Titration laboratories run long series of similar samples. An operator who changes beakers by hand cannot leave the bench, and rinses the electrodes unevenly. They need a bench-top sample changer: it turns a rack of beakers, lowers a titration head into each one and rinses the electrodes between samples. A computer commands it over USB. It must read the six-magnet code under each rack and notice a missing beaker. A clear shield, set by hand, keeps splashes off the operator. Spilt water, acids and solvents are normal. The head must stay up when the power fails.

| Item | Target or limit |
|---|---|
| Volume | 400 a year |
| Size, without rack | 560 long, 310 wide, 800 mm high at most |
| Mass, without rack | 16 kg at most |
| Racks (existing) | up to 420 mm across, beakers on a 316 mm circle, 6 kg loaded |
| Rack seat | centre boss 32 x 20 mm; two 12 mm pins at radius 56 mm, 120° apart |
| Rack motion | endless, 20°/s |
| Head travel | at least 200 mm, 25 mm/s, 3 kg |
| Head sockets | six NS 14, three NS 9 |
| Beaker | 51 mm inside; takes 12 mm electrodes and 4 mm tips together |
| Force on a trapped hand | 150 N at most (IEC 61010-1) |
| Leaning hand | 200 N down on head or near the rack seat's rim; 100 N sideways on top of any tube support |
| Rinsing | at least 400 mL/min, four outlets |
| Existing stirrer | hangs on a ring 264 mm across, 19 mm high, top 103 mm above the bench |
| Sockets | four 8-pin mini-DIN, two USB A; one each for stirrer, second pump and swing head |
| Mains | 100 to 240 V, IEC C14, 115 W |
| Protection | IP22 |

The designer's answer:

**From rack and beaker to loads**

1. **Distances.** I measure from the rack's axis. The beakers fix the head at 158 mm. A 420 mm rack reaches 210 mm, so the tower's front stands at 236 mm, 26 mm clear. The lift's axis is at 278 mm, so the head hangs 120 mm ahead of it. With 0.6 kg of moving parts, 3 kg makes 35 N. A 200 N hand on the holder's front edge acts 155 mm ahead: 31 N m. On the turntable, 10 mm inside the rim, it acts at 115 mm: 23 N m.

2. **Sockets.** One NS 14 sits in the middle, five stand at radius 17 and the three NS 9 at radius 21. Electrodes reach 17 + 6 = 23 mm and tips 21 + 2 = 23 mm. That 46 mm circle leaves 2.5 mm a side in the beaker.

**One column behind the rack**

3. **Layout.** A bridge over the beaker would take away the overhang, but 158 mm from the axis a 420 mm rack is still 277 mm wide. The 310 mm limit then leaves 16 mm a side for leg, guide and clearance. Lifting the rack to a fixed head means lifting 6 kg instead of 3. So one tower stands behind a drum that carries the turntable.

**Turning without missing a beaker**

4. **Ratio.** A 1.8° stepper driving directly moves a beaker 5 mm per step, twice the side clearance. At 30:1 the step is 0.06°, or 0.17 mm. One stage from an 18-tooth pinion would need 540 teeth, 540 mm across at module 1. Two stages, 18:81 and 18:120, fit in the drum. Brass pinions run on acetal wheels.

5. **Torque.** A 6 kg ring has 6 × 0.158² = 0.15 kg m². Reaching 20°/s in 0.2 s takes 0.26 N m. At 0.85 A the motor gives 0.28 N m, so 0.28 × 30 × 0.9 = 7.6 N m arrives. A slotted disc under the spindle gives the home position and shows a stall.

6. **Bearings.** A 6005 and a 6004 sit 32 mm apart in one aluminium housing. The leaning hand loads each sideways with 23 / 0.032 = 720 N, and the upper one also with 200 N down, against static ratings of about 5 kN or more.

7. **Drum.** Turned from solid, a 244 × 128 mm billet weighs 16 kg. A die-casting tool is too much for 400 a year. Sand-cast A356 with 1.5° draft inside is turned only where it seats and shows.

**Lifting without a brake**

8. **Screw or belt.** On a belt pulley of 6.4 mm radius, 35 N makes 0.22 N m, far above an unpowered stepper's detent torque; the head would fall. A Tr12x3 screw has a slope of 3 / (π × 10.5) = 0.091, just under a thread friction of 0.10. Friction in the guides helps to hold. At 25 mm/s it turns at 500 rpm.

9. **Guides.** The carriage runs on two 10 mm stainless rods with polymer bushes 61 mm apart. At a friction of 0.15 lifting needs 35 × (1 + 2 × 0.15 × 120 / 61) = 56 N; at 0.3 it needs 76 N. The nut gives an estimated 87 N at full speed.

10. **Trapped hand.** Sense resistors hold the lift motor to 0.33 A, or 0.11 N m, whatever the firmware asks. The nut then gives 107 N at a thread friction of 0.10 and 146 N at 0.05. On the way down the head's weight comes on top, so one pair of resistors alone allows 0.2 A; the direction line switches a second pair in parallel only on the way up. Lowering needs little: dry guides hold back 76 - 35 = 41 N, 6 N more than the head weighs.

**A tower that is open at its sides**

11. **Slots.** A slot in the front would face the splashes. Instead a whole front cover stands 7 mm ahead of an extruded 6063 profile, and the lift bracket leaves through the two side gaps. The profile is an open section, so its die needs no core.

12. **Foot.** The deck is 1.5 mm steel and would flex under the tower. A folded 2.5 mm pedestal below it carries the tower on the bottom plate. Free on its feet, the changer would tip at 26 N on a tube support. Four lugs of 20 × 8 mm bar, held by the base cover's screws, therefore fasten it to the bench. They end 1 mm above it, so that the rubber feet still bear.

**Liquids, leads and mains**

13. **Rinsing.** Valve and pump sit on the tower's back. A chain of 21 links carries tubes and leads to a post on the head holder. A stainless stay holds the first three links still, and the four-outlet distributor sits on the third, so the pump's tube never moves. The distributor is PPS, the head PP.

14. **Spills.** The turntable's skirt hangs 2 mm below the drum's rim. A foam seal closes the deck round the drum. Liquid that enters the tower leaves by a drain under the plinth.

15. **Electrics.** An enclosed 24 V, 4.5 A supply lies in the base. An earthed hood covers its mains terminals and a boot covers the inlet's back. Nothing electrical turns, so there is no slip ring. A six-sensor board under the turntable reads the rack code; an infrared sensor in the front cover looks for the beaker.

**Making**

- Laser-cut, folded sheet: base, pedestal, covers, panels, brackets. No tools to pay off; bends share one radius per thickness.
- Milled 6061: drive plate, plinth, motor block, top plate, carriage, holder, bench lugs.
- Turned: spindle, housing, axle, boss, pins, turntable. Gears are hobbed.
- Sand cast: drum. Extruded: tower profile.
- Injection moulded: the PP cap, the one piece whose arched skin, ribs and stepped rim justify a mould. Walls 2.5 mm, draft 1°; the mould is cut for a shrinkage of about 1.5 %.
- Acrylic, laser-cut and bent hot: splash guard.
- Bought: two NEMA 17 steppers, bearings, rods, screw with nut, chain, pump, valve, supply, sensors, sockets.

**Assembly and service**

1. Screw drum and feet to the bottom plate.
2. Build the turntable drive on its plate and lower it into the drum.
3. Fit the supply, its hood and the earth leads.
4. Build the tower aside, complete with lift, pump and cap.
5. Fit the pedestal, slide the base cover on from behind, screw it down together with the bench lugs, set the tower on its dowels and bolt it through holes in the bottom plate.
6. Fit lower back panel, rear panel and main board. The board comes out downward on its own hatch.
7. Add stirrer ring, turntable, boss, pins, head, chain and guard.
8. In the laboratory, fasten the lugs to the bench with four 5 mm screws, not in the parts list yet, before the first rack goes on.

**Check against the brief**

- Volume: 400 a year takes one mould, one casting pattern and one extrusion die; not costed.
- Size: met, 509 × 308 × 718 mm with the bench lugs; the limit is 560 × 310 × 800 mm.
- Mass: 14.5 kg estimated; to be weighed.
- Racks and seat: met; boss 32 × 20 mm, 12 mm pins at radius 56 mm, 120° apart; 26 mm clear of the tower.
- Rack motion: met, endless; 20°/s is 100 rpm at the motor.
- Travel: met, 235 mm against 200. Lifting 3 kg at 25 mm/s: to be tested; dry guides would take 76 N of the estimated 87 N.
- Head sockets: met, six NS 14 and three NS 9. Entry into the beaker: 2.5 mm a side nominal. Gear play moves a beaker by about 0.8 mm in all; the full stack is to be tested.
- Trapped hand: to be tested. The nut stays under 150 N down to a thread friction of 0.05, but the head's weight adds to it on the way down and only guide friction takes away. Without that friction 0.33 A would make it 146 + 35 = 181 N, so on the way down the resistors allow 0.2 A: 146 × 0.2 / 0.33 + 35 = 123 N. A failed transistor, or firmware that reverses the motor inside its driver, could still leave 0.33 A there: 107 + 35 = 142 N at a thread friction of 0.10, but 181 N at 0.05. This stays open: the main board needs a separate circuit that senses the screw's real direction and cuts the motor above 0.2 A on the way down. The turning rack is within the limit: 7.6 / 0.158 = 48 N at the beakers.
- Power failure: to be tested. There is no brake, and a very slippery thread would not hold alone. At a friction of 0.05 the head turns the screw with 35 × 0.00525 × (0.091 − 0.05) = 0.0075 N m; an unpowered motor of this size usually resists with about 0.015 N m, and the guides help. That keeps a resting head up but may not stop a sinking one, so the test must also cut the power on the way down. If the head sinks on, the lead screw needs a power-off brake, which the model lacks.
- Hand on the turntable: bearings hold; its 5 mm plate sees 200 × 89 / (52 × 5² / 6) = 82 MPa at the spindle's flange. Whether the rim sinks the 1 mm to the drum, and the drive plate with its windows, are to be tested.
- Hand on the head: the bracket's cheeks stay near 50 MPa, with yield at about 190; its folds are to be tested.
- Tube support: to be tested, on the bench lugs. Standing free and without a rack, the changer tips backward at about 142 × 150 / 592 = 36 N, with its centre of mass estimated 150 mm ahead of the rear feet's edge. To the side, about 142 × 107 / 592 = 26 N is enough. Screwed down, it can no longer be shifted freely, but at 100 N to the side the lugs opposite hold it with (100 × 592 - 142 × 107) / (107 + 147) = 173 N; backward it takes 135 N. One lug alone would see 173 × 17.5 / (11 × 8² / 6) = 26 MPa. The bottom plate between pedestal and lugs, and the screws' grip in the bench, are to be tested. The buyer has yet to say whether benches may be drilled. The post itself holds; the bracket's folds below it are to be tested. The 5 × 28 mm post sees 100 × 133 / (23.5 × 5² / 6) = 136 MPa at its upper screw hole; 6061-T6 yields near 275.
- Rinsing: four outlets, met; the pump is rated 450 mL/min, but flow through tubes and distributor is to be tested.
- Stirrer ring and sockets: met. The ring is 264 mm across and 19 mm high, its top at 103 mm; there are four mini-DIN, two USB A and one each for stirrer, second pump and swing head. The hub is wired to the first mini-DIN for the computer; commands over USB are to be tested.
- Rack code and beaker detection: provided; to be tested with real racks and glass.
- Shield: adjustable from 11 mm down to 127 mm up. Its play, estimated at 2.4 mm at the lower edge, uses half of the 5 mm to the head holder.
- Mains: voltage and inlet met, 100 to 240 V and C14. Consumption is to be measured; at its full 108 W output the supply could draw more than 115 W, unless its efficiency reaches 108 / 115 = 94 %. The main board must therefore limit its outputs' total current.
- IP22: to be tested. The 7 mm slots keep fingers out but are not sealed; water in the tower is drained, but nothing yet shows that it misses the lift motor and the tower board. If it reaches them, they need drip shields.
- Acids and solvents: missed by the shield, the drum's polycarbonate front panel and the beaker sensor's polycarbonate face; the rest is to be tested. Strong solvents craze acrylic, polycarbonate and ABS. The cap is therefore PP; for the shield, other clear sheets are to be soaked in the solvents used. The panel must become painted aluminium, and the sensor needs a glass window in front of it.

The model below still has the acrylic shield, the polycarbonate panel and the bare sensor. I hold back its release until it has stood fast, spared a trapped hand and kept its head up without power in tests, and until the shield's plastic is settled and the panel and sensor are changed.

design.py (build123d, millimetres) builds the pieces and their assembly, and ends with product, the parts list, where each made piece names the folder of its shop programs. Its other words: bodies: what moves as one, the first standing still; joins: how the copies of a body hold; joints: a tree, each at 0 in the pose drawn; after: joints that move first; holds_by: the pair that keeps a setting, or hand, or load; stops: copies that meet at the end of a range; loops: pins that close a linkage; couples: gears, screws, belts and cables; cables: drawn only; order: each copy with the way it comes from, and how far; show: about six seconds of the product at work; comes_out: pulls right out; carries: the load of its use; yearly: how many are made in a year; spec: the ratings, loads, sizes and flows of such a product; drives: what moves each axis; tools: tool points with their payload; unit: two parts of one bought reducer or screw. Part 1 of 4:

FILE: design.py
"""Laboratory sample changer: a turntable on a drum, and a tower with one lift and one rinsing pump."""
import functools
import math

from build123d import *


UP, DOWN, BACK, FRONT, FAR, NEAR = (0, 0, 1), (0, 0, -1), (1, 0, 0), (-1, 0, 0), (0, 1, 0), (0, -1, 0)
OUTWARD = Rot(0, 90, 0)
ON_FLOOR, UNDER_FLOOR = (Align.CENTER, Align.CENTER, Align.MIN), (Align.CENTER, Align.CENTER, Align.MAX)


def polar(r, angle, z=0.0):
    return (r * math.cos(math.radians(angle)), r * math.sin(math.radians(angle)), z)


def ring(r, count, start, z=0.0):
    return [polar(r, start + 360 * k / count, z) for k in range(count)]


def pair(x, y, z):
    return [(x, -y, z), (x, y, z)]


def moved(points, x=0.0, y=0.0, z=0.0):
    return [(p[0] + x, p[1] + y, p[2] + z) for p in points]


# ISO metric coarse threads, and the mounting holes of self-clinching nuts
PITCH = {3: 0.5, 4: 0.7, 5: 0.8, 6: 1.0, 8: 1.25}
CORE = {3: 2.5, 4: 3.3, 5: 4.2, 6: 5.0, 8: 6.8}
CLEAR = {3: 3.4, 4: 4.5, 5: 5.5, 6: 6.6}
CLINCH = {3: 4.2, 4: 5.4}
DEEP = {3: 7, 4: 10}  # blind threads in aluminium
SINK = 2.24  # ISO 10642 head over thread diameter
SHEET = 1.5  # covers; all sheet is folded at one thickness inside
LEAD_IN, PRESS, BEARING_PRESS = 0.5, 0.08, 0.008  # on the diameter: in or of plastic, and a k5 bearing seat
LOCATOR_D, LOCATOR_L, LOCATOR_SLIP, LOCATOR_SLOT = 3, 10, 3.1, (4.2, 3.2)  # ISO 2338 dowels, tight in one piece; the other has drilled holes, or a hole and a slot if it is sheet

# Base; its pieces have their origin on the turntable's axis
FOOT_H, FOOT_D, FOOT_FLOOR = 9, 23, 3
PLATE_T, PLATE_R, PLATE_HALF, PLATE_L = 2, 121, 135, 307
BASE_Z = FOOT_H + PLATE_T
DECK_Z, BASE_HALF, BASE_L = 83, 139, 344
BASE_H = DECK_Z - BASE_Z
CUT_BACK_X, CUT_BACK_LOW, REAR_LIP, BASE_LIP = 309, 18, 18, 16
FOOT_AT = pair(-41, 90, 0) + pair(283, 104, 0)
COVER_SCREW_AT = pair(13, 129.5, 0) + pair(296, 129.5, 0)
BENCH_LUG_W, BENCH_LUG_T, BENCH_LUG_Y, BENCH_LUG_FLOOR, BENCH_LUG_RECESS, BENCH_HOLE_Y = 20, 8, (-11.5, 24.5), 3, 9, 17.5  # y counts outward from a cover screw; the lugs end above the bench, so that the feet bear
DECK_HOLE_X, GROMMET_HOLE, DECK_LEADS = 317, 20, [(-2, -3.5, 7), (4, 4.5, 4)]  # place and diameter of the tower's and the lift motor's lead
DECK_GAP, SEAL_LEG = 3, (4, 0.8)  # between deck and drum
PEDESTAL_T, PEDESTAL_HALF, PEDESTAL_FOOT, PEDESTAL_X, PEDESTAL_FOOT_END = 2.5, 50, 20, (236, 303), 286
PEDESTAL_SCREW_AT, PEDESTAL_DOWEL_AT = pair(245, 61, 0) + pair(277, 61, 0), pair(261, 61, 0)
PEDESTAL_NOTCH = (272, 16, 3)  # start, height and corner; open to the back of the near leg, for the lead that stays on the rear panel
BOLT_ACCESS_D = 11.5  # under each tower bolt
REAR_FLANGE, REAR_FLANGE_HALF, REAR_HALF, REAR_H, REAR_CORNER = 18, 121, 137, 45.5, 3
SOFFIT_X, SOFFIT_Z, SOFFIT_DAM, SOFFIT_DRAIN_D, SOFFIT_DRAIN_AT = (PLATE_L - SHEET, 333), REAR_H + 0.5, 7.5, 4, pair(324, 55, 0)
SEAM_GAP = 0.2  # between the cover's rear lip and its sides, before welding
REAR_SCREW_AT = [(297, y, 0) for y in (-90, 0, 90)]
SOCKET_Z, SOCKET_HOLE, SOCKET_SCREWS, DIN_L, SOCKET_Y = 27, 12.5, 11, 16, (-33, -11, 11, 33)  # 8-pin mini-DIN
INLET_Y, INLET_CUT, INLET_SCREWS, INLET_L = 92, (48, 28), 29, 30  # IEC 60320 C14 module
USB_Y, USB_CUT, USB_SCREWS, USB_L, USB_HALF = -92, (16, 17), 15, 40, 11  # two USB type A ports
SUPPLY_AT, SUPPLY_SIZE = (178.5, 52.5, 0), (97, 129, 30)
SUPPLY_SCREW_AT, SUPPLY_SIDE_AT = [(-14.5, -13.5, 0), (18.5, -13.5, 0)], [(SUPPLY_SIZE[0] / 2, y, 12) for y in (37, 55)]
TERMINAL_PITCH, TERMINAL_Y, TERMINAL_Z, TERMINAL_BARRIER = 9.5, 7, 18, (1.5, 4)  # the strip faces away from the main board: L, N, earth, 0 V twice, 24 V twice
HOOD_X, HOOD_Y, HOOD_H = (4, SUPPLY_SIZE[0] / 2 + SHEET), (26, SUPPLY_SIZE[1] / 2 + 2), 58  # over the three mains screws, in the supply's coordinates
HOOD_GAP, HOOD_LAP, HOOD_LOW = 0.5, 4, 6  # off the supply, past the strip's floor, and the lower edge of the screwed wall
GLAND_AT, GLAND_D, GLAND_L, GLAND_THREAD, MAINS_D = (HOOD_X[1], 48, 44.5), 12, 22, 8, 5.5
BOOT_T, BOOT_START, BOOT_TAPER, BOOT_NECK, BOOT_SQUEEZE = 1, 6, 14, (9, 6), 0.2  # on the back of the inlet; the neck's bore and length; a tie squeezes its mouth
TIE_BASE, TIE_REACH, TIE_BAND = (8, 3), 11, (2.5, 1)  # screwed saddles with their cable ties
HOOD_TIE_AT, HOOD_TIE_BORE, LEG_TIE_AT, LEG_TIE_BORE = (HOOD_X[0], 36, 37), 6, (241, PEDESTAL_T - PEDESTAL_HALF, 32), 11.5
MAIN_BOARD_AT, MAIN_BOARD_SIZE, MAIN_BOARD_HOLES, MAIN_STANDOFF = (178, -70, 0), (100, 100), (45, 45), 8
HATCH_SIZE, HATCH_WINDOW, HATCH_SCREW_AT = (125, 112), 104, [(-57.5, 0, 0), *pair(57.5, 40, 0)]  # the main board comes out downward on its hatch
HATCH_Z = FOOT_H - SHEET
MAIN_BOARD_Z = HATCH_Z + MAIN_STANDOFF
PLATE_EARTH_AT, COVER_EARTH_AT, REAR_EARTH_AT = [(258, 100, 0), (244, 100, 0), (250, -100, 0), (112, 100, 0)], (278, 130, 0), (297, -62, 0)  # one wire to a stud
LUG_HEADINGS, LUG_L, LUG_T, LOCK_WASHER_T = (-90, 90, -90, -90, 180, -90), 14, 0.8, 0.5
TAB_W, TAB_KNEE, TAB_H, TAB_FREE, RECEPTACLE = 6.3, 8, 12, 4, (3.4, 7.6, 20)  # IEC 61210 flat push-on terminals at cover and rear panel
VENT_SLOT, VENT_PITCH, VENT_COUNT = (60, 3), 8, 8
BOARD_T, BOARD_HOLE, BOARD_CORNER = 1.6, 3.2, 2
MAIN_PLUGS = {"supply": (0, 41), "turntable motor": (-28, 33), "lift motor": (28, 33), "home": (-43, -4), "reader": (-43, -24), "tower": (42, -9), "usb": (-2, -43),
              "bus 1": (30, -43), "bus 2": (30, -32), "bus 3": (30, -21)}
TOWER_PLUGS = {"main": (0, -25.5), "pump": (-19.5, 19), "valve": (-6.5, 19), "stirrer": (6.5, 19), "outer pump": (19.5, 19), "home": (-8, 29), "beaker": (24, -12), "swing head": (-23, -12)}
READER_PLUG, HALL_X, HALL_PITCH = (-7, 0), 3, 12

# Drum, rail and turntable
DRUM_R, DRUM_H, DRUM_LIP_R, DRUM_LIP_H, DRUM_LINES, LINE_W, LINE_DEPTH = 122, 128, 121, 3, (22, 45), 1, 0.4
DRUM_BORE_R, REGISTER_R, LEDGE_R, LEDGE, DRUM_DRAFT, CAST_FILLET = 116, 115, 100, (78, 87), 1.5, 3
DRUM_RIB_R, DRUM_RIB_AT, DRUM_DOWEL_AT = 6.5, ring(112, 4, 45), pair(*polar(119, 75))
DRUM_PORT_ANGLE, DRUM_PORT_Z, DRUM_PORT_D = -20, 40, 24
DRUM_REGISTER = [(REGISTER_R + LEAD_IN, DRUM_H), (REGISTER_R, DRUM_H - LEAD_IN), (REGISTER_R, LEDGE[1])]
DRUM_LIP = [(DRUM_LIP_R, DRUM_H), (DRUM_LIP_R, DRUM_H - DRUM_LIP_H), (DRUM_R, DRUM_H - DRUM_LIP_H - 1)]
PANEL_T, PANEL_ARC, PANEL_H = 0.5, 60, 72
RAIL_Z, RAIL_H, RAIL_R, RAIL_POST, RAIL_PLAY = 84, 19, 132, 5, 0.25  # the play takes up the drum's coat and the posts' corners and lengths
RAIL_SCREW_ANGLES, RAIL_SCREW_Z, RAIL_BORE_R = range(36, 360, 72), RAIL_Z + RAIL_H / 2, DRUM_R + RAIL_POST + RAIL_PLAY
TABLE_Z, TABLE_R, TABLE_T, SKIRT_H, SKIRT_T, TABLE_TURN = 140, 125, 5, 3, 2.5, 7
BOSS_D, BOSS_H, BOSS_TOP_D, BOSS_CONE, BOSS_RECESS = 32, 20, 24, 6, (11, 7)
BOSS_HOLE, BOSS_HOLE_AT = (3, 3), ring(8.5, 2, -22, BOSS_H)  # for a pin spanner
PIN_D, PIN_H, PIN_TIP_D, PIN_CONE, PIN_THREAD = 12, 14, 5, 6, 6.5
PIN_AT = [polar(56, angle) for angle in (-60, 60)]
PILOT_D, PILOT_H, BOSS_SOCKET, DOWEL_D, DOWEL_SLOT, DOWEL_AT = 14, 10, 6, 4, (5, 4.02), (-11.5, 0, 0)

# Turntable drive: two spur stages, 30 to 1
MODULE, BACKLASH, PINION_TEETH, WHEEL_TEETH, GEAR_TEETH = 1, 0.12, 18, 81, 120
DRIVE_Z, DRIVE_T, DRIVE_R = BASE_Z + LEDGE[1], 6, REGISTER_R - 0.3
DRIVE_TOP = DRIVE_Z + DRIVE_T
IDLER_AT = (MODULE * (PINION_TEETH + GEAR_TEETH) / 2, 0, 0)
MOTOR_ANGLE = 110
TABLE_MOTOR_AT = moved([polar(MODULE * (PINION_TEETH + WHEEL_TEETH) / 2, MOTOR_ANGLE)], *IDLER_AT)[0]
DRIVE_SCREW_AT = ring(107, 4, 45)
DRIVE_WINDOWS, DRIVE_CABLE_HOLE = [(0, -74, 50), (-22, 72, 50)], (-80, -20, 22)
MOTOR_SIZE, MOTOR_L, MOTOR_PILOT, MOTOR_SHAFT, MOTOR_SHAFT_L, MOTOR_FLAT = 42.3, 40, 22, 5, 20, 2  # NEMA 17
MOTOR_SCREW_AT, MOTOR_PLUG = pair(-15.5, 15.5, 0) + pair(15.5, 15.5, 0), (26, 34.5)
HOUSING_D, HOUSING_L, HOUSING_FLANGE_D, HOUSING_FLANGE_T, HOUSING_SCREW_AT = 56, 46, 78, 4, ring(33.5, 4, 45)
HOUSING_LIP = (38, 1.5)  # bore and thickness; the lower bearing lies on it until the spindle is in
UPPER_BEARING, LOWER_BEARING, SCREW_BEARING, BEARING_GAP = (25, 47, 12), (20, 42, 12), (8, 22, 7), 20  # 6005, 6004, 608, all sealed; each shaft's upper bearing locates it, the lower one floats
CIRCLIP_D, CIRCLIP_T, CIRCLIP_GROOVE = 49.5, 1.75, 1.85  # DIN 472, 47 mm bore
SPINDLE_D, SPINDLE_FLANGE_D, SPINDLE_FLANGE_T, SPINDLE_TAIL, SPINDLE_THREAD = 30, 52, 6, 54, (20, 1)
SPINDLE_TOP, TAIL_THREAD, PILOT_THREAD, DOWEL_DEPTH = TABLE_Z - DRIVE_TOP, 11, 14, 6
GEAR_W, GEAR_BORE, GEAR_SLEEVE_D, GEAR_SCREW_AT = 10, SPINDLE_D + 0.04, 6, ring(21, 4, 45)
GEAR_Z = TABLE_Z - SPINDLE_FLANGE_T - GEAR_W
SPACER_D, SPACER_FOOT_D, SPACER_COLLAR_D, SPACER_BORE, SPACER_FOOT = 30, 26, 41, 20.1, 3  # the collar centres it in the housing
AXLE_D, AXLE_PLAY, AXLE_COLLAR, AXLE_TOP, AXLE_STUD, CLIP_D, CLIP_T, CLIP_GROOVE = 8, 0.04, (14, 1.5), 33.5, 14, 6, 0.7, 0.8
HUB_L, WHEEL_W, WHEEL_HUB_D, PINION_HUB_D, MOTOR_PINION_W = 7, 8, 32, 15, 9
IDLER_SEAT_D, IDLER_NECK, IDLER_W = 13, 2.5, 12  # the seat is straight-knurled and pressed into the wheel
GEAR_ACCESS, WHEEL_ACCESS = (ring(48, 4, 0), 10), (ring(31, 4, 0), 8)  # holes through which the motor's screws come out
IDLER_L = HUB_L + WHEEL_W + IDLER_NECK + IDLER_W
CLIP_Z = AXLE_COLLAR[1] + IDLER_L + 0.3
DISC_R, DISC_T, DISC_SLOTS, DISC_SLOT, DISC_INDEX = 40, 1, 36, (5, 2), 4
DISC_PIN_D, DISC_PIN_AT, DISC_PIN_DEPTH, DISC_PILOT, DISC_WASHER_T = 3, (6.5, 0, 0), 7, (7, 0.9), 0.8
DISC_Z = DRIVE_TOP - SPINDLE_TAIL - DISC_T
FORK_SCREWS, FORK_HOLE, FORK_EAR_T, FORK_BACK = 10.5, 14, 3, 7
BRACKET_X, BRACKET_T, BRACKET_HALF, BRACKET_FLANGE, BRACKET_H = -42.5, 3, 14, 23, 66
BRACKET_SCREW_AT = pair(-16, 8, 0)
BRACKET_FORK_Z = DISC_Z + DISC_T / 2 - DRIVE_Z
READER_AT, READER_SIZE, READER_HOLES, READER_POST = (-90, 0, 0), (28, 88), (9, 39), 30

# Tower; x counts from the lead screw's axis
SCREW_X, PLINTH_H, TOWER_TOP = 278, 14, 470
TOWER_Z = DECK_Z + PLINTH_H
TOWER_H = TOWER_TOP - TOWER_Z
TOWER_FRONT, SLOT_FRONT, SLOT_BACK, TOWER_BACK, TOWER_HALF, FRONT_HALF = -42, -20, -13, 57, 45, 40
TOWER_WALL, TOWER_RIB, WEB_X, PORT_BLOCK = 4, (25, 8), (22, 26), (32, 33.5)
PORT_AT, PROFILE_DOWEL_AT, PROFILE_DOWEL_OUT = pair(-7.5, 40.5, 0) + pair(27.5, 38, 0), pair(7.5, 41, 0), 4
PLINTH_FLARE, PLINTH_CORNER, PLINTH_RECESS = 3, 3, (8, 6)
PLINTH_WINDOW, PLINTH_RIB, PLINTH_BOLT_AT = (-22.5, 52.5, 22.5, 6), (6.5, 35, 8), pair(-28, 30, 0) + pair(4, 30, 0)
PLINTH_DOWEL_AT, PLINTH_DOWEL_OUT, PLINTH_DRAIN = pair(-12, 30, 0), SHEET + PEDESTAL_T, (30, 3)  # what runs into the tower leaves by the drain, at the back
FRONT_H, FRONT_LOW_SCREWS, FRONT_HIGH_SCREWS = 384, (29, 4), 20
EYE_Z, EYE_WINDOW, EYE_STUDS = 108, (14, 7), 16  # beaker sensor
BACK_T, BACK_SEAM, BACK_GAP, BACK_FLANGE, BACK_SCREW_X, BACK_SCREW_Z = 2, 87, 0.5, 16, 47.5, (10, 66, 116, 264)
BACK_HALF = TOWER_HALF - TOWER_WALL - 0.3
KNOB_X, KNOB_Z, KNOB_D, KNOB_FLATS, KNOB_H, KNOB_SCREW_HEAD, GUARD_SPACER_T = -2, (414, 454), 19, 18.2, 8, (6.5, 2.5), 5
KNOB_STUD, KNOB_TURNS = 16, 9  # a knob is off after so many turns
GUARD_PILOT, GUARD_SEAT, GUARD_SPACER_BORE = (12, 1.5), 1.7, 8  # each spacer is pressed into a seat of this depth in the tower
GUARD_BUSH, GUARD_BUSH_BORE = (9.8, 2.5), 5.2  # the head of the bush, which is pressed into the spacer and runs in the guard's slot

# Lift drive: Tr12x3 lead screw between two rods
STROKE, SCREW_D, SCREW_LEAD, ROD_D, ROD_Y, ROD_Z = 235, 12, 3, 10, 25, 140
BLOCK_Z, BLOCK_H, BLOCK_HALF, BLOCK_RECESS = 125, 38, 36, (6.5, 12)
BLOCK_SCREW_AT = pair(WEB_X[0], 28, 8) + pair(WEB_X[0], 28, 30)
BLOCK_WINDOW_D, BLOCK_SET_Z, BLOCK_DOWEL_AT = 7, 28, pair(WEB_X[0], 28, 19)
ROD_SEAT, ROD_VENT = BLOCK_Z + BLOCK_H - ROD_Z, 3
COUPLING_D, COUPLING_L, COUPLING_Z, COUPLING_SCREWS = 19, 25, 129.5, (6, 20)
TOP_T, TOP_BACK, TOP_FRONT_HALF, TONGUE, TOP_CLEAR_D = 12, 57, 37.5, (62, 13), 17
RETAINER_SCREW_AT, RETAINER_BORE, RETAINER_SIZE = [(-17, 0, 0), (17, 0, 0)], 18.5, (44, 27)
CAP_SCREW_Y, CHAIN_SCREW_Y = 30, 5
BUFFER_H, BUFFER_AT = 5, pair(-16, 29, 0)
CARRIAGE_Z = BLOCK_Z + BLOCK_H + BUFFER_H + STROKE
LIFT_TOP = TOWER_TOP - BUFFER_H
CARRIAGE_H, CARRIAGE_X, CARRIAGE_HALF = LIFT_TOP - CARRIAGE_Z, (-15, 14), 35
CARRIAGE_RISE, CARRIAGE_STEP_X = 2, -10  # behind the buffers it stands out at both ends, to set the bushes 61 apart
BUSH_D, BUSH_L, BUSH_FLANGE, BUSH_PLAY = 12, 7, (14, 1), 0.06  # the play is that after fitting: the press closes the free bore by as much as it squeezes the outside
NUT_D, NUT_HOLE, NUT_L, NUT_FLANGE, NUT_POCKET, NUT_SCREW_Y = 18, 18.5, 22, (34, 22, 4), (35, 23, 8), 13
CARRIAGE_SCREW_AT, CARRIAGE_THREAD = pair(CARRIAGE_X[0], 31, 14) + pair(CARRIAGE_X[0], 31, 48), 6.5
CARRIAGE_DOWEL_AT, CARRIAGE_DOWEL_OUT = pair(CARRIAGE_X[0], 31, CARRIAGE_H / 2), 3
FLAG_T, FLAG_Y, FLAG_TAIL, FLAG_L, FLAG_H, FLAG_Z, FLAG_SCREW_Y, FLAG_SCREW_Z = 1, 12, -19, 7, 20, 11, -14, (5, 15)
LIFT_FORK_Z = CARRIAGE_Z + FLAG_Z + FLAG_H - 3
TOWER_BOARD_Z, TOWER_BOARD_SIZE, TOWER_BOARD_HOLES, TOWER_POST = 145, (60, 70), (25, 30), 6
WEB_CABLE_HOLE = (25.5, 7.5, 12)

# Cap
CAP_Z, CAP_STEP_Z, CAP_STEP_X, CAP_X, CAP_HALF, CAP_FRONT_HALF, CAP_SHOULDER = 457, 470, (6, 15), (-47, 60), 49, 44, -19
CAP_CROWN_R, CAP_CROWN_X, CAP_TOP, CAP_WALL, CAP_BEVEL, CAP_CORNER, CAP_DRAFT = 145, 35, 513, 2.5, 3.5, 6, 1
CAP_NOTCH, CAP_RIB_X, CAP_RIB, CAP_FILLET = (16.5, 26), (10, 44), (1.4, 5), 1.3

# Lift bracket, head holder and head; the holder's origin is on the head's axis, at its top
CHEEK_T, CHEEK_HALF, CHEEK_H, CHEEK_FRONT, CHEEK_KNEE, CHEEK_HEEL, HOLDER_H = 2.5, 41, 69, -86, -56, -42, 24.5
CHEEK_SCREW_X, CHEEK_SCREW_Z = (-81, -52), (-5, -19.5)
HEAD_X, HOLDER_R, HOLDER_T, HOLDER_STEP, HOLDER_SHOULDER, HOLDER_END, HOLDER_ARM = 158, 35, 15, 23.5, 30, 73, 8
HOLDER_HALF, HOLDER_WIDE, HOLDER_STOP = CHEEK_HALF - 0.05, CHEEK_HALF + CHEEK_T, SCREW_X + CHEEK_FRONT - HEAD_X  # its shoulders stop on the cheeks' front edges
HEAD_D, HEAD_FLANGE_D, HEAD_FLANGE_T, HEAD_BORE, HEAD_SEAT, HEAD_SET_Z = 59, 64, 3, 59.2, (64.4, 2.5), -9
NS14_D, NS9_D, HEAD_TAPER = 14.5, 9, 1 / 10  # NS 14 and NS 9 sockets
NS14_R, NS14_ANGLES, NS9_R, NS9_ANGLES = 17, (-140, -80, 0, 80, 140), 21, (-40, 40, 180)  # round a middle socket, so that all that they hold enters a tall 150 mL beaker (ISO 3819)
HEAD_SOCKETS = [(NS14_D, [(0, 0, 0), *(polar(NS14_R, angle) for angle in NS14_ANGLES)]), (NS9_D, [polar(NS9_R, angle) for angle in NS9_ANGLES])]
POST_X, POST_T, POST_W, POST_TOP, POST_BEVEL, POST_NOTCH = 37.5, 5, 28, 595, 3, (19, 46)
POST_SCREW_AT, POST_THREAD = [(POST_X, 0, -6), *pair(POST_X, 8, -19)], 10

# Splash guard
GUARD_Z, GUARD_H, GUARD_T, GUARD_NOSE, GUARD_END, GUARD_SLOT, GUARD_CORNERS = 272, 206, 3, 115, 292, (10, 10, 198), (7, 12)
GUARD_HALF = TOWER_HALF + GUARD_SPACER_T
GUARD_X = GUARD_NOSE + GUARD_T + GUARD_HALF
GUARD_TRAVEL = [KNOB_Z[1] + GUARD_BUSH[0] / 2 - GUARD_Z - GUARD_SLOT[2], KNOB_Z[0] - GUARD_BUSH[0] / 2 - GUARD_Z - GUARD_SLOT[1]]

# Pump, valve and sockets on the upper back panel
PUMP_Y, PUMP_Z, PUMP_HEAD, PUMP_COVER_T, PUMP_PORT_X, FITTING_L, SHORT_FITTING_L = -18, 421, (19.5, 30, 42), 8, 12, 21, 16
PUMP_SCREW_AT, PUMP_MOTOR = pair(0, 9.5, -26) + pair(0, 9.5, 26), (16.5, 70)
PUMP_SEAMS, GASKET_W, GASKET_T, GASKET_ROOM = (4.5, 11), 3, 2, 1.4  # the gasket is squeezed by 30 %
VALVE_Z, VALVE_STEM, VALVE_WASHER, VALVE_BODY, VALVE_PORT_X, VALVE_NUTS, COIL_D = 280, 12, 4, (14, 41, 26), 29.5, (15, 12), 24
JACK_Y, JACK_Z, JACK_D, JACK_OUT, JACK_L, SWING_SOCKET = 18, (272, 299), 9, 6, 13.5, (-20, 200)
JACK_POLES, JACK_INSERT_D, JACK_FLAT, JACK_NUT, JACK_PLAY = (2, 3), 7, 4, (12, 2), 0.15  # the stirrer's and the outer pump's socket take different plugs
GUIDE_Y, GUIDE_Z, GUIDE_H, GUIDE_DEPTH, GUIDE_FLANGE, GUIDE_LIP = 4, 373, 96, 33.5, 22, 10
GUIDE_SCREW_AT = [(0, 15, 12), (0, 15, 72)]

# Guide chain: the heading of each link from upright, from the tower to the post
CHAIN_PITCH, CHAIN_H, CHAIN_W, CHAIN_PLATE, CHAIN_PIN, CHAIN_PLAY, CHAIN_BAR, CHAIN_BEND = 20, 18, 28, 1.8, 5, 0.2, 2, (-4, 30)
CHAIN_START = (SCREW_X + TONGUE[0] + CHAIN_H / 2, 497.5)
CHAIN_END_RISE, CHAIN_FOOT, CHAIN_SCREW_DROP, CHAIN_FLOOR = 11, 26.5, 21.5, 2.5
CHAIN_HEADINGS = [3, 3, 3, 3, 3, -5, -8, -26, -33, -37, -46, -70, -89, -98, -113, -136, -148, -155, -162, -173]
CARRIER_LINK, CARRIER_T, CARRIER_Z = 2, 4, (3, 34)
STAY_T, STAY_L, STAY_FOOT = 1, 57, 16  # inside the chain; it holds the links up to the distributor's, so that the pump's tube stays at rest
DISTRIBUTOR, DISTRIBUTOR_OUTLETS, GALLERY_Z, DISTRIBUTOR_SCREW_AT = (12, 50, 24), (-13.5, -4.5, 4.5, 13.5), 12, pair(0, 11, 5.5)
OUTLET_PORT, INLET_PORT = (6, 6, 7.5), (8, 6, 8.5)  # thread, its depth, depth of the flat floor, on which the flanged tube of an M6 connector seals
OUTLET_BORE, INLET_BORE, GALLERY, DISTRIBUTOR_RECESS = 2.5, 3, (3.5, 40), (6, 4.2)


def chain_path():
    """Pivots and headings of the chain; the last link closes on the post's bracket."""
    pivots, headings = [CHAIN_START], list(CHAIN_HEADINGS)
    for k in range(len(headings) + 1):
        x, z = pivots[-1]
        if k == len(CHAIN_HEADINGS):
            headings.append(-180 - math.degrees(math.asin((HEAD_X + POST_X - CHAIN_END_RISE - x) / CHAIN_PITCH)))
        dz, dx, _ = polar(CHAIN_PITCH, headings[k])
        pivots.append((x + dx, z + dz))
    return pivots, headings


PIVOTS, HEADINGS = chain_path()
POST_CHAIN_AT = pair(POST_X, CHAIN_SCREW_Y, PIVOTS[-1][1] - CHAIN_SCREW_DROP - LIFT_TOP)


def grid(half, at=(0, 0, 0)):
    return moved(pair(-half[0], half[1], 0) + pair(half[0], half[1], 0), *at)


# Hole places that follow from the sizes above, in the coordinates of the piece that has them
REAR_SOCKET_AT = [(0, y, SOCKET_Z) for y in SOCKET_Y]
REAR_FIXING_AT = [p for s in (-1, 1) for p in moved(REAR_SOCKET_AT, z=s * SOCKET_SCREWS) + [(0, INLET_Y + s * INLET_SCREWS, SOCKET_Z), (0, USB_Y + s * USB_SCREWS, SOCKET_Z)]]
WEB_FORK_AT = (WEB_X[1], FLAG_Y, LIFT_FORK_Z - TOWER_Z)
WEB_FORK_SCREW_AT = moved(pair(0, FORK_SCREWS, 0), *WEB_FORK_AT)
WEB_POST_AT = [(WEB_X[1], y, TOWER_BOARD_Z - TOWER_Z + z) for y, z, _ in grid(TOWER_BOARD_HOLES)]
WEB_BLOCK_AT, WEB_DOWEL_AT = (moved(points, x=WEB_X[1] - WEB_X[0], z=BLOCK_Z - TOWER_Z) for points in (BLOCK_SCREW_AT, BLOCK_DOWEL_AT))
BRACKET_FORK_SCREW_AT = [(-BRACKET_T, 0, BRACKET_FORK_Z + s * FORK_SCREWS) for s in (-1, 1)]
FLAG_SCREW_AT = [(0, FLAG_SCREW_Y, z) for z in FLAG_SCREW_Z]
SWING_SCREW_AT = [(0, SWING_SOCKET[0], SWING_SOCKET[1] + s * SOCKET_SCREWS) for s in (-1, 1)]
UPPER_BACK_Z = TOWER_Z + BACK_SEAM + BACK_GAP
PLINTH_FACE = TOWER_FRONT + SHEET
PLINTH_RIB_SCREW_AT = pair(PLINTH_FACE, FRONT_LOW_SCREWS[0], PLINTH_H + FRONT_LOW_SCREWS[1])
BLOCK_WINDOW_AT = [(-WEB_X[0], 0, COUPLING_Z - BLOCK_Z + z) for z in COUPLING_SCREWS]
BLOCK_SET_AT = pair(-WEB_X[0], ROD_Y, BLOCK_SET_Z)
TOP_FRONT_SCREW_AT = pair(PLINTH_FACE, FRONT_HIGH_SCREWS, TOP_T / 2)
TOP_BACK_SCREW_AT = pair(TOP_BACK, CAP_SCREW_Y, TOP_T / 2) + pair(TONGUE[0], CHAIN_SCREW_Y, TOP_T / 2)
NUT_SCREW_AT = pair(0, NUT_SCREW_Y, CARRIAGE_H - NUT_POCKET[2])
CARRIAGE_FLAG_AT = moved(FLAG_SCREW_AT, x=CARRIAGE_X[1], z=FLAG_Z)
GUARD_SEAT_AT = [(KNOB_X, TOWER_HALF, z - TOWER_Z) for z in KNOB_Z]
STAY_SCREW_AT = pair(CHAIN_FLOOR - CHAIN_H / 2 + STAY_T, CHAIN_SCREW_Y, -CHAIN_SCREW_DROP)
OUTLET_AT = [(DISTRIBUTOR[0] / 2, y, DISTRIBUTOR[2]) for y in DISTRIBUTOR_OUTLETS]
INLET_AT, GALLERY_AT = (DISTRIBUTOR[0] / 2, 0, 0), (DISTRIBUTOR[0] / 2, DISTRIBUTOR[1] / 2, GALLERY_Z)


def cheek_screws(y, x=0.0):
    return [(at + x, y, z) for at in CHEEK_SCREW_X for z in CHEEK_SCREW_Z]


# ---------------------------------------------------------------- features

def outline(corners):
    """A polygon; a third number rounds that corner."""
    if sum(a[0] * b[1] - b[0] * a[1] for a, b in zip(corners, [*corners[1:], corners[0]])) < 0:
        corners = corners[::-1]
    with BuildSketch() as sketch:
        Polygon(*[c[:2] for c in corners], align=None)
        for c in corners:
            if len(c) > 2 and c[2]:
                fillet(sketch.vertices().sort_by_distance((c[0], c[1], 0))[0], c[2])
    return sketch.sketch


def mirrored(half):
    """The corners of an outline that is symmetric about its first axis."""
    return [*half, *[(c[0], -c[1], *c[2:]) for c in half[::-1] if c[1]]]


def folded(path, t):
    """The section of a sheet that lies to the left of a path, with square bends of inside radius t."""
    ways = [(Vector(b) - Vector(a)).normalized() for a, b in zip(path, path[1:])]
    near, far = [], []
    for p, a, b in zip(path, [ways[0], *ways], [*ways, ways[-1]]):
        turn = round(a.cross(b).Z)
        left = Vector(-a.Y, a.X) + Vector(-b.Y, b.X) * abs(turn)
        near.append((*p, t * {0: 0, 1: 2, -1: 1}[turn]))
        far.append((p[0] + left.X * t, p[1] + left.Y * t, t * {0: 0, 1: 1, -1: 2}[turn]))
    return outline(near + far[::-1])


def across(y):
    """The plane at that y, with x and z as its axes; it faces -y."""
    return Plane.XZ.offset(-y)


def seats(points, way):
    return [Location(Plane(p, z_dir=way)) for p in points]


def block(x, y, z, mode=Mode.ADD):
    with Locations((sum(x) / 2, sum(y) / 2, sum(z) / 2)):
        Box(abs(x[1] - x[0]), abs(y[1] - y[0]), abs(z[1] - z[0]), mode=mode)


def studs(points, way, d, length):
    with Locations(*seats(points, way)):
        Cylinder(d / 2, length, align=ON_FLOOR)


def holes(points, way, d, depth):
    """Holes into a face that looks along way."""
    with Locations(*seats(points, way)):
        Cylinder(d / 2, depth, align=UNDER_FLOOR, mode=Mode.SUBTRACT)


def tapped(points, way, m, depth=None):
    """Blind threads, drilled three pitches deeper."""
    depth = depth or DEEP[m]
    holes(points, way, CORE[m], depth + 3 * PITCH[m])
    holes(points, way, m, depth)


def dowel_seats(points, way, out):
    """Reamed holes for dowels that stand out so far."""
    holes(points, way, LOCATOR_D, LOCATOR_L - out + 0.5)


def hole_and_slot(points, way, t):
    """In sheet, for two dowels that stand apart in y."""
    holes(points[:1], way, LOCATOR_SLOT[1], t)
    extrude(Plane(points[1], x_dir=FAR, z_dir=way) * obround(*LOCATOR_SLOT), -t, mode=Mode.SUBTRACT)


def cones(points, way, mouth, bottom, depth):
    with Locations(*seats(points, way)):
        Cone(bottom / 2, mouth / 2, depth, align=UNDER_FLOOR, mode=Mode.SUBTRACT)


def lead_in(points, way, d):
    cones(points, way, d + 2 * LEAD_IN, d, LEAD_IN)


def sunk(points, way, m, depth):
    holes(points, way, CLEAR[m], depth)
    cones(points, way, SINK * m, CLEAR[m], (SINK * m - CLEAR[m]) / 2)


def turned(profile, mode=Mode.ADD):
    """Revolves (radius, z) corners about z."""
    revolve(Plane.XZ * outline(profile), Axis.Z, mode=mode)


def hexagon(flats, z0, z1):
    with BuildSketch() as sketch:
        RegularPolygon(flats / 2, 6, major_radius=False)
    extrude(Plane.XY.offset(z0) * sketch.sketch, z1 - z0)


def obround(length, width, angle=0):
    with BuildSketch() as sketch:
        SlotOverall(length, width, rotation=angle)
    return sketch.sketch


def oblong(x, y, r=0):
    return outline([(x[0], y[0], r), (x[1], y[0], r), (x[1], y[1], r), (x[0], y[1], r)])


def tip_radius(teeth):
    return MODULE * (teeth / 2 + 1)


def gear_outline(teeth):
    """Involute teeth of 20 degrees, one of them on +x."""
    pitch, pressure = MODULE * teeth / 2, math.radians(20)
    base, root, tip = pitch * math.cos(pressure), pitch - 1.25 * MODULE, tip_radius(teeth)
    involute = lambda a: math.tan(a) - a
    half = lambda r: math.degrees((math.pi * MODULE / 2 - BACKLASH) / (2 * pitch) + involute(pressure) - involute(math.acos(min(base / r, 1))))
    start = max(base, root)
    flank = (start, (start + tip) / 2, tip)
    edges = []
    for k in range(teeth):
        mid, after = 360 * k / teeth, 360 * (k + 1) / teeth
        for s in (-1, 1):
            edges.append(Edge.make_three_point_arc(*[polar(r, mid + s * half(r)) for r in flank]))
            if base > root:
                edges.append(Edge.make_line(polar(root, mid + s * half(base)), polar(base, mid + s * half(base))))
        edges.append(Edge.make_three_point_arc(polar(tip, mid - half(tip)), polar(tip, mid), polar(tip, mid + half(tip))))
        edges.append(Edge.make_three_point_arc(polar(root, mid + half(start)), polar(root, (mid + after) / 2), polar(root, after - half(start))))
    return Face(Wire(edges))


ORIGIN = [(0, 0, 0)]

# ---------------------------------------------------------------- base


def make_bottom_plate():
    with BuildPart() as part:
        with BuildSketch():
            Circle(PLATE_R)
            add(oblong((2 * SHEET, PLATE_L), (-PLATE_HALF, PLATE_HALF), 2))
            with Locations(MAIN_BOARD_AT):
                RectangleRounded(HATCH_WINDOW, HATCH_WINDOW, 3, mode=Mode.SUBTRACT)
        extrude(amount=PLATE_T)
        holes(COVER_SCREW_AT + PEDESTAL_SCREW_AT + REAR_SCREW_AT + DRUM_RIB_AT, DOWN, CLEAR[4], PLATE_T)
        holes(FOOT_AT, DOWN, CLINCH[4], PLATE_T)
        holes(moved(HATCH_SCREW_AT, *MAIN_BOARD_AT), DOWN, CLINCH[3], PLATE_T)
        holes(moved(SUPPLY_SCREW_AT, *SUPPLY_AT), DOWN, CLEAR[3], PLATE_T)
        holes(PLATE_EARTH_AT, DOWN, 4, PLATE_T)
        holes(moved(PLINTH_BOLT_AT, x=SCREW_X), DOWN, BOLT_ACCESS_D, PLATE_T)
        for points in (DRUM_DOWEL_AT, PEDESTAL_DOWEL_AT):
            hole_and_slot(points, DOWN, PLATE_T)
    return part.part


def make_board_hatch():
    with BuildPart() as part:
        with BuildSketch():
            RectangleRounded(*HATCH_SIZE, 5)
            with GridLocations(0, VENT_PITCH, 1, VENT_COUNT):
                SlotOverall(*VENT_SLOT, mode=Mode.SUBTRACT)
        extrude(amount=SHEET)
        holes(HATCH_SCREW_AT, DOWN, CLEAR[3] + 0.2, SHEET)
        holes(grid(MAIN_BOARD_HOLES), DOWN, CLINCH[3], SHEET)
    return part.part


def make_bench_lug():  # fastens the base to the bench; its origin is on a cover screw, under the bottom plate
    with BuildPart() as part:
        extrude(oblong((-BENCH_LUG_W / 2, BENCH_LUG_W / 2), BENCH_LUG_Y, 3), -BENCH_LUG_T)
        holes(ORIGIN, UP, CLEAR[4], BENCH_LUG_T)
        holes([(0, 0, -BENCH_LUG_T)], DOWN, BENCH_LUG_RECESS, BENCH_LUG_T - BENCH_LUG_FLOOR)
        holes([(0, BENCH_HOLE_Y, 0)], UP, CLEAR[5], BENCH_LUG_T)
    return part.part


def make_base_cover():
    bend, inner = 2 * SHEET, BASE_HALF - BASE_LIP
    with BuildPart() as part:
        section = folded([(inner, 0), (BASE_HALF, 0), (BASE_HALF, BASE_H), (-BASE_HALF, BASE_H), (-BASE_HALF, 0), (-inner, 0)], SHEET)
        extrude(Plane.YZ.offset(bend) * section, BASE_L - 2 * bend)
        block((0, bend), (bend - BASE_HALF, BASE_HALF - bend), (BASE_H - SHEET, BASE_H))
        for s in (-1, 1):
            block((BASE_L - bend, BASE_L), (s * BASE_HALF, s * (BASE_HALF - SHEET)), (bend, BASE_H - bend))
            front = [(bend + 1, s * BASE_HALF), (0, s * BASE_HALF), (0, s * (DRUM_R + 0.5))]
            extrude(Plane.XY.offset(bend) * folded(front[::s], SHEET), BASE_H - 2 * bend)
        cut_back = [(CUT_BACK_X, -1), (CUT_BACK_X, CUT_BACK_LOW), (BASE_L, BASE_H - REAR_LIP), (BASE_L + 1, BASE_H - REAR_LIP), (BASE_L + 1, -1)]
        extrude(Plane.XZ * outline(cut_back), BASE_HALF + 1, both=True, mode=Mode.SUBTRACT)
        lip = folded([(BASE_L, BASE_H - REAR_LIP), (BASE_L, BASE_H), (BASE_L - bend - 1, BASE_H)], SHEET)
        extrude(Plane.XZ * lip, BASE_HALF - bend, both=True)
        block((BASE_L - SHEET, BASE_L), (SHEET + SEAM_GAP - BASE_HALF, BASE_HALF - SHEET - SEAM_GAP), (BASE_H - REAR_LIP, BASE_H - bend))
        holes([(0, 0, BASE_H)], UP, 2 * (DRUM_R + DECK_GAP), SHEET)
        holes([(DECK_HOLE_X, 0, BASE_H)], UP, GROMMET_HOLE, SHEET)
        holes(moved(PLINTH_BOLT_AT, x=SCREW_X, z=BASE_H), UP, CLEAR[6], SHEET)
        holes(moved(PLINTH_DOWEL_AT, x=SCREW_X, z=BASE_H), UP, CLEAR[4], SHEET)
        holes(COVER_SCREW_AT, DOWN, CLINCH[4], SHEET)
        holes([COVER_EARTH_AT], DOWN, 4, SHEET)
    return part.part


def make_corner_weld():  # the weld metal that shuts a corner of the deck, ground flush, drawn as a piece
    with BuildPart() as part:
        Sphere(2 * SHEET)
        block((0, 2 * SHEET), (0, 2 * SHEET), (0, 2 * SHEET), Mode.INTERSECT)
    return part.part


def make_soffit():  # a tray under the deck's overhang, welded to the cover's sides: its high wall stands behind the rear lip, its low one is a dam, and it drains outside
    (front, back), half, top, corner = SOFFIT_X, BASE_HALF - SHEET, BASE_H - SHEET, 2 * SHEET
    with BuildPart() as part:
        extrude(Plane.XZ * folded([(front, SOFFIT_Z + SOFFIT_DAM), (front, SOFFIT_Z), (back, SOFFIT_Z), (back, top)], SHEET), half, both=True)
        for s in (-1, 1):
            extrude(Plane.YZ.offset(back) * outline([(s * half, top - corner), (s * half, top), (s * (half - corner), top)]), -SHEET, mode=Mode.SUBTRACT)
        holes(moved(SOFFIT_DRAIN_AT, z=SOFFIT_Z), DOWN, SOFFIT_DRAIN_D, SHEET)
    return part.part


def make_terminal_hood():  # earthed by the supply's case; it parts the mains screws and their cores from all other wiring
    (x0, x1), (y0, y1), bend = HOOD_X, HOOD_Y, 2 * SHEET
    lid, edge, strip_end = SUPPLY_SIZE[2] + HOOD_GAP, SHEET + SEAM_GAP, SUPPLY_SIZE[1] / 2 - 2 * TERMINAL_Y
    with BuildPart() as part:
        extrude(across(y1 - bend) * folded([(x1, HOOD_LOW), (x1, HOOD_H), (x0, HOOD_H), (x0, lid)], SHEET), y1 - y0 - 2 * bend)
        extrude(Plane.YZ.offset(x0 + bend) * folded([(y1, TERMINAL_Z - HOOD_LAP), (y1, HOOD_H), (y0, HOOD_H), (y0, lid)], SHEET), x1 - x0 - 2 * bend)
        block((x1 - SHEET, x1), (y0 + edge, y1 - edge), (HOOD_LOW, HOOD_H - bend))
        block((x0, x0 + SHEET), (y0 + edge, y1 - edge), (lid, HOOD_H - bend))
        block((x0, x0 + SHEET), (strip_end + HOOD_GAP, y1 - edge), (TERMINAL_Z + TERMINAL_BARRIER[1] + HOOD_GAP, lid))
        holes([GLAND_AT], BACK, GLAND_D + 0.3, SHEET)
        holes(moved(SUPPLY_SIDE_AT, x=SHEET), BACK, CLEAR[3], SHEET)
        holes([HOOD_TIE_AT], FRONT, 3, SHEET)
    return part.part


def make_tower_pedestal():  # carries the tower on the bottom plate, so that the deck only steadies it
    inner, top, outer = PEDESTAL_HALF - PEDESTAL_T, BASE_H - SHEET - PEDESTAL_T, PEDESTAL_HALF + PEDESTAL_FOOT
    front, back = (x - SCREW_X for x in PEDESTAL_X)
    with BuildPart() as part:
        section = folded([(-outer, 0), (-inner, 0), (-inner, top), (inner, top), (inner, 0), (outer, 0)], PEDESTAL_T)
        extrude(Plane.YZ.offset(front) * section, back - front)
        block((PEDESTAL_FOOT_END - SCREW_X, back), (-outer, outer), (0, 2 * PEDESTAL_T), Mode.SUBTRACT)
        start, high, corner = PEDESTAL_NOTCH
        extrude(across(-inner) * oblong((start - SCREW_X, back + corner), (SOCKET_Z - high / 2, SOCKET_Z + high / 2), corner), PEDESTAL_T, mode=Mode.SUBTRACT)
        holes(moved([LEG_TIE_AT], x=-SCREW_X), FAR, 3, PEDESTAL_T)
        holes(moved(PLINTH_BOLT_AT, z=top), DOWN, CLEAR[6], PEDESTAL_T)
        hole_and_slot(moved(PLINTH_DOWEL_AT, z=top), DOWN, PEDESTAL_T)
        holes(moved(PEDESTAL_SCREW_AT, x=-SCREW_X), DOWN, CLINCH[4], PEDESTAL_T)
        holes(moved(PEDESTAL_DOWEL_AT, x=-SCREW_X), DOWN, LOCATOR_D, PEDESTAL_T)
    return part.part


def make_rear_panel():
    with BuildPart() as part:
        extrude(Plane.XZ * folded([(-REAR_FLANGE, 0), (0, 0), (0, REAR_H)], SHEET), REAR_HALF, both=True)
        for s in (-1, 1):
            extrude(Plane.YZ * outline([(s * REAR_HALF, REAR_H - REAR_CORNER), (s * REAR_HALF, REAR_H), (s * (REAR_HALF - REAR_CORNER), REAR_H)]), -SHEET, mode=Mode.SUBTRACT)
            block((-REAR_FLANGE, 0), (s * REAR_FLANGE_HALF, s * REAR_HALF), (0, 2 * SHEET), Mode.SUBTRACT)
        for y, (w, h) in ((INLET_Y, INLET_CUT), (USB_Y, USB_CUT)):
            extrude(Plane.YZ * oblong((y - w / 2, y + w / 2), (SOCKET_Z - h / 2, SOCKET_Z + h / 2), 1), -SHEET, mode=Mode.SUBTRACT)
        holes(REAR_SOCKET_AT, BACK, SOCKET_HOLE, SHEET)
        holes(REAR_FIXING_AT, BACK, CLEAR[3], SHEET)
        holes(moved(REAR_SCREW_AT, x=-PLATE_L), DOWN, CLINCH[4], SHEET)
        holes(moved([REAR_EARTH_AT], x=-PLATE_L), DOWN, 4, SHEET)
    return part.part


def drum_bore():
    """The cast inside of the drum, from the bottom plate up to the ledge's top."""
    slope = math.tan(math.radians(DRUM_DRAFT))
    return [(DRUM_BORE_R, 0), (DRUM_BORE_R - slope * LEDGE[0], LEDGE[0], CAST_FILLET), (LEDGE_R, LEDGE[0], 2), (LEDGE_R - slope * (LEDGE[1] - LEDGE[0]), LEDGE[1])]


def drum_ribs(below=0):
    slope = math.tan(math.radians(DRUM_DRAFT))
    for x, y, _ in DRUM_RIB_AT:
        turn, crest, foot = Rot(0, 0, math.degrees(math.atan2(y, x))), math.hypot(x, y) - DRUM_RIB_R, DRUM_BORE_R - 0.8
        plan = lambda s: [(crest - s, 4 + s, DRUM_RIB_R - 2), (foot - s, 8 + s, CAST_FILLET), (foot - s, 15 + s), (DRUM_R - 4, 15 + s)]
        loft([turn * Pos(0, 0, z) * outline(mirrored(plan(slope * z))).face() for z in (-below, LEDGE[0] + 1)], ruled=True)


def make_drum():
    lines = [p for z in DRUM_LINES[::-1] for p in ((DRUM_R, z + LINE_W / 2), (DRUM_R - LINE_DEPTH, z + LINE_W / 2), (DRUM_R - LINE_DEPTH, z - LINE_W / 2), (DRUM_R, z - LINE_W / 2))]
    with BuildPart() as part:
        turned([*drum_bore(), *DRUM_REGISTER[::-1], *DRUM_LIP, *lines, (DRUM_R, 0)])
        drum_ribs()
        tapped(DRUM_RIB_AT, DOWN, 4)
        dowel_seats(DRUM_DOWEL_AT, DOWN, PLATE_T)
        tapped(moved(DRIVE_SCREW_AT, z=LEDGE[1]), UP, 4)
        for angle in RAIL_SCREW_ANGLES:
            tapped([polar(DRUM_R, angle, RAIL_SCREW_Z - BASE_Z)], polar(1, angle), 3)
        holes([polar(DRUM_R, DRUM_PORT_ANGLE, DRUM_PORT_Z)], polar(1, DRUM_PORT_ANGLE), DRUM_PORT_D, 12)
    return part.part


def make_front_panel():
    with BuildPart() as part:
        revolve(Rot(0, 0, 180 - PANEL_ARC / 2) * (Plane.XZ * oblong((DRUM_R, DRUM_R + PANEL_T), (0, PANEL_H))), Axis.Z, PANEL_ARC)
    return part.part


def make_stirrer_rail():
    with BuildPart() as part:
        with BuildSketch():
            Circle(RAIL_R)
            Circle(RAIL_BORE_R, mode=Mode.SUBTRACT)
        extrude(amount=RAIL_H)
        chamfer(part.edges().filter_by(GeomType.CIRCLE), LEAD_IN)
        for angle in RAIL_SCREW_ANGLES:
            sunk([polar(RAIL_R, angle, RAIL_H / 2)], polar(1, angle), 3, RAIL_R - DRUM_R)
    return part.part


# ---------------------------------------------------------------- turntable and its drive


def make_turntable():
    skirt, c = TABLE_R - SKIRT_T, LEAD_IN
    with BuildPart() as part:
        turned([(PILOT_D / 2 + c, 0), (skirt, 0), (skirt, -SKIRT_H), (TABLE_R, -SKIRT_H), (TABLE_R, TABLE_T - c), (TABLE_R - c, TABLE_T), (PILOT_D / 2, TABLE_T), (PILOT_D / 2, c)])
        holes(PIN_AT, DOWN, CLEAR[4], TABLE_T)
        extrude(Pos(DOWEL_AT) * obround(*DOWEL_SLOT), TABLE_T, mode=Mode.SUBTRACT)
    return part.part


def make_centre_boss():
    with BuildPart() as part:
        turned([(0, 0), (BOSS_D / 2, 0), (BOSS_D / 2, BOSS_H - BOSS_CONE), (BOSS_TOP_D / 2, BOSS_H), (0, BOSS_H)])
        holes(ORIGIN, DOWN, CLEAR[6], BOSS_H)
        holes(ORIGIN, DOWN, PILOT_D, BOSS_SOCKET)
        lead_in(ORIGIN, DOWN, PILOT_D)
        holes([(0, 0, BOSS_H)], UP, *BOSS_RECESS)
        holes(BOSS_HOLE_AT, UP, *BOSS_HOLE)
    return part.part


def make_drive_pin():
    with BuildPart() as part:
        turned([(0, 0), (PIN_D / 2, 0), (PIN_D / 2, PIN_H - PIN_CONE), (PIN_TIP_D / 2, PIN_H), (0, PIN_H)])
        tapped(ORIGIN, DOWN, 4, PIN_THREAD)
    return part.part


def make_drive_plate():
    with BuildPart() as part:
        Cylinder(DRIVE_R, DRIVE_T, align=ON_FLOOR)
        for x, y, d in [*DRIVE_WINDOWS, DRIVE_CABLE_HOLE]:
            holes([(x, y, 0)], DOWN, d, DRIVE_T)
        for at, d in ((ORIGIN[0], HOUSING_D), (TABLE_MOTOR_AT, MOTOR_PILOT), (IDLER_AT, AXLE_D)):
            holes([at], DOWN, d, DRIVE_T)
        holes(DRIVE_SCREW_AT, DOWN, CLEAR[4], DRIVE_T)
        holes(moved(MOTOR_SCREW_AT, *TABLE_MOTOR_AT), DOWN, CLEAR[3], DRIVE_T)
        holes(HOUSING_SCREW_AT + moved(BRACKET_SCREW_AT, x=BRACKET_X), DOWN, 4, DRIVE_T)
        holes(grid(READER_HOLES, READER_AT), DOWN, 3, DRIVE_T)
    return part.part


def housing_profile():
    """The outside from the lower end up to the flange, and the bore from the flange down."""
    upper, lower, outer, c = UPPER_BEARING[1] / 2, LOWER_BEARING[1] / 2, HOUSING_D / 2 - 0.01, LEAD_IN
    lip, floor = HOUSING_LIP[0] / 2, HOUSING_LIP[1] - HOUSING_L
    return ([(outer - c, -HOUSING_L), (outer, c - HOUSING_L), (outer, 0), (HOUSING_FLANGE_D / 2, 0)],
            [(upper + c, HOUSING_FLANGE_T), (upper, HOUSING_FLANGE_T - c), (upper, -UPPER_BEARING[2]), (lower + c, -UPPER_BEARING[2]), (lower, -UPPER_BEARING[2] - c),
             (lower, floor), (lip, floor), (lip, -HOUSING_L)])

def make_bearing_housing():
    outside, bore = housing_profile()
    with BuildPart() as part:
        turned([*outside, (HOUSING_FLANGE_D / 2, HOUSING_FLANGE_T), *bore])
        holes([(0, 0, CIRCLIP_GROOVE)], UP, CIRCLIP_D, CIRCLIP_GROOVE)
        holes(HOUSING_SCREW_AT, DOWN, CLEAR[4], HOUSING_FLANGE_T)
    return part.part


def spindle_profile():
    """From the tail up; z = 0 is the shoulder on the upper bearing."""
    upper, lower, step, flange, c = UPPER_BEARING[0] / 2, LOWER_BEARING[0] / 2, 0.5 - UPPER_BEARING[2], SPINDLE_TOP - SPINDLE_FLANGE_T, LEAD_IN
    pilot, spigot, end = PILOT_D / 2 - 0.01, DISC_PILOT[0] / 2 - 0.01, -SPINDLE_TAIL - DISC_PILOT[1]
    return [(spigot - 0.3, end), (spigot, end + 0.3), (spigot, -SPINDLE_TAIL),
            (lower - 1, -SPINDLE_TAIL), (lower, 1 - SPINDLE_TAIL), (lower, step), (upper - c, step), (upper, step + c), (upper, 0), (SPINDLE_D / 2 - c, 0), (SPINDLE_D / 2, c),
            (SPINDLE_D / 2, flange), (SPINDLE_FLANGE_D / 2, flange), (SPINDLE_FLANGE_D / 2, SPINDLE_TOP), (pilot, SPINDLE_TOP), (pilot, SPINDLE_TOP + PILOT_H - c), (pilot - c, SPINDLE_TOP + PILOT_H)]


def make_spindle():
    with BuildPart() as part:
        turned([(0, -SPINDLE_TAIL - DISC_PILOT[1]), *spindle_profile(), (0, SPINDLE_TOP + PILOT_H)])
        tapped([(0, 0, -SPINDLE_TAIL - DISC_PILOT[1])], DOWN, 4, TAIL_THREAD)
        tapped([(0, 0, SPINDLE_TOP + PILOT_H)], UP, 6, PILOT_THREAD)
        holes(moved(GEAR_SCREW_AT, z=SPINDLE_TOP), UP, 4, SPINDLE_FLANGE_T)
        holes(moved([DOWEL_AT], z=SPINDLE_TOP), UP, DOWEL_D, DOWEL_DEPTH)
        holes(moved([DISC_PIN_AT], z=-SPINDLE_TAIL), DOWN, DISC_PIN_D, DISC_PIN_DEPTH)
    return part.part


def spacer_profile():
    """The outside and the bore, each from the foot up."""
    foot, collar, head, bore, shoulder, c = SPACER_FOOT_D / 2, SPACER_COLLAR_D / 2, SPACER_D / 2, SPACER_BORE / 2, BEARING_GAP - SPACER_FOOT, LEAD_IN
    return ([(foot, 0), (foot, SPACER_FOOT), (collar - c, SPACER_FOOT), (collar, SPACER_FOOT + c), (collar, shoulder), (head, shoulder), (head, BEARING_GAP)],
            [(bore + c, 0), (bore, c), (bore, BEARING_GAP - 2 * c), (bore + 2 * c, BEARING_GAP)])


def make_bearing_spacer():
    outside, bore = spacer_profile()
    with BuildPart() as part:
        turned([*outside, *bore[::-1]])
    return part.part


def make_output_gear():
    with BuildPart() as part:
        extrude(gear_outline(GEAR_TEETH), GEAR_W, dir=UP)
        holes(ORIGIN, DOWN, GEAR_BORE, GEAR_W)
        lead_in([(0, 0, GEAR_W)], UP, GEAR_BORE)
        holes(GEAR_SCREW_AT, DOWN, GEAR_SLEEVE_D, GEAR_W)
        holes(GEAR_ACCESS[0], DOWN, GEAR_ACCESS[1], GEAR_W)
    return part.part


def make_idler_wheel():
    with BuildPart() as part:
        extrude(Plane.XY.offset(HUB_L) * gear_outline(WHEEL_TEETH), WHEEL_W, dir=UP)
        studs(ORIGIN, UP, WHEEL_HUB_D, HUB_L)
        holes(ORIGIN, DOWN, IDLER_SEAT_D, HUB_L + WHEEL_W)
        holes(moved(WHEEL_ACCESS[0], z=HUB_L), DOWN, WHEEL_ACCESS[1], WHEEL_W)
    return part.part


def idler_shank():
    seat, neck, c = (IDLER_SEAT_D + PRESS) / 2, PINION_HUB_D / 2, LEAD_IN
    return [(seat - c, 0), (seat, c), (seat, HUB_L + WHEEL_W), (neck, HUB_L + WHEEL_W), (neck, IDLER_L - IDLER_W)]


def make_idler_pinion():
    with BuildPart() as part:
        extrude(Plane.XY.offset(IDLER_L - IDLER_W) * gear_outline(PINION_TEETH), IDLER_W, dir=UP)
        turned([(0, 0), *idler_shank(), (0, IDLER_L - IDLER_W)])
        holes(ORIGIN, DOWN, AXLE_D, IDLER_L)
        lead_in(ORIGIN, DOWN, AXLE_D)
    return part.part


def make_motor_pinion():
    with BuildPart() as part:
        extrude(Plane.XY.offset(HUB_L) * gear_outline(PINION_TEETH), MOTOR_PINION_W, dir=UP)
        studs(ORIGIN, UP, PINION_HUB_D, HUB_L)
        holes(ORIGIN, DOWN, MOTOR_SHAFT, HUB_L + MOTOR_PINION_W)
        lead_in(ORIGIN, DOWN, MOTOR_SHAFT)
        holes([(PINION_HUB_D / 2, 0, HUB_L / 2)], BACK, 3, PINION_HUB_D / 2)
    return part.part


def axle_profile():
    """The M6 stud up to the collar, and the collar up to the journal's end."""
    journal, spigot, collar, rise, c = (AXLE_D - AXLE_PLAY) / 2, AXLE_D / 2 - 0.01, AXLE_COLLAR[0] / 2, AXLE_COLLAR[1], LEAD_IN
    return ([(2.2, -AXLE_STUD), (3, 0.8 - AXLE_STUD), (3, 2 - DRIVE_T), (spigot - c, 2 - DRIVE_T), (spigot, 2 + c - DRIVE_T), (spigot, 0), (collar, 0)],
            [(collar, rise), (journal, rise), (journal, AXLE_TOP - c), (journal - c, AXLE_TOP)])
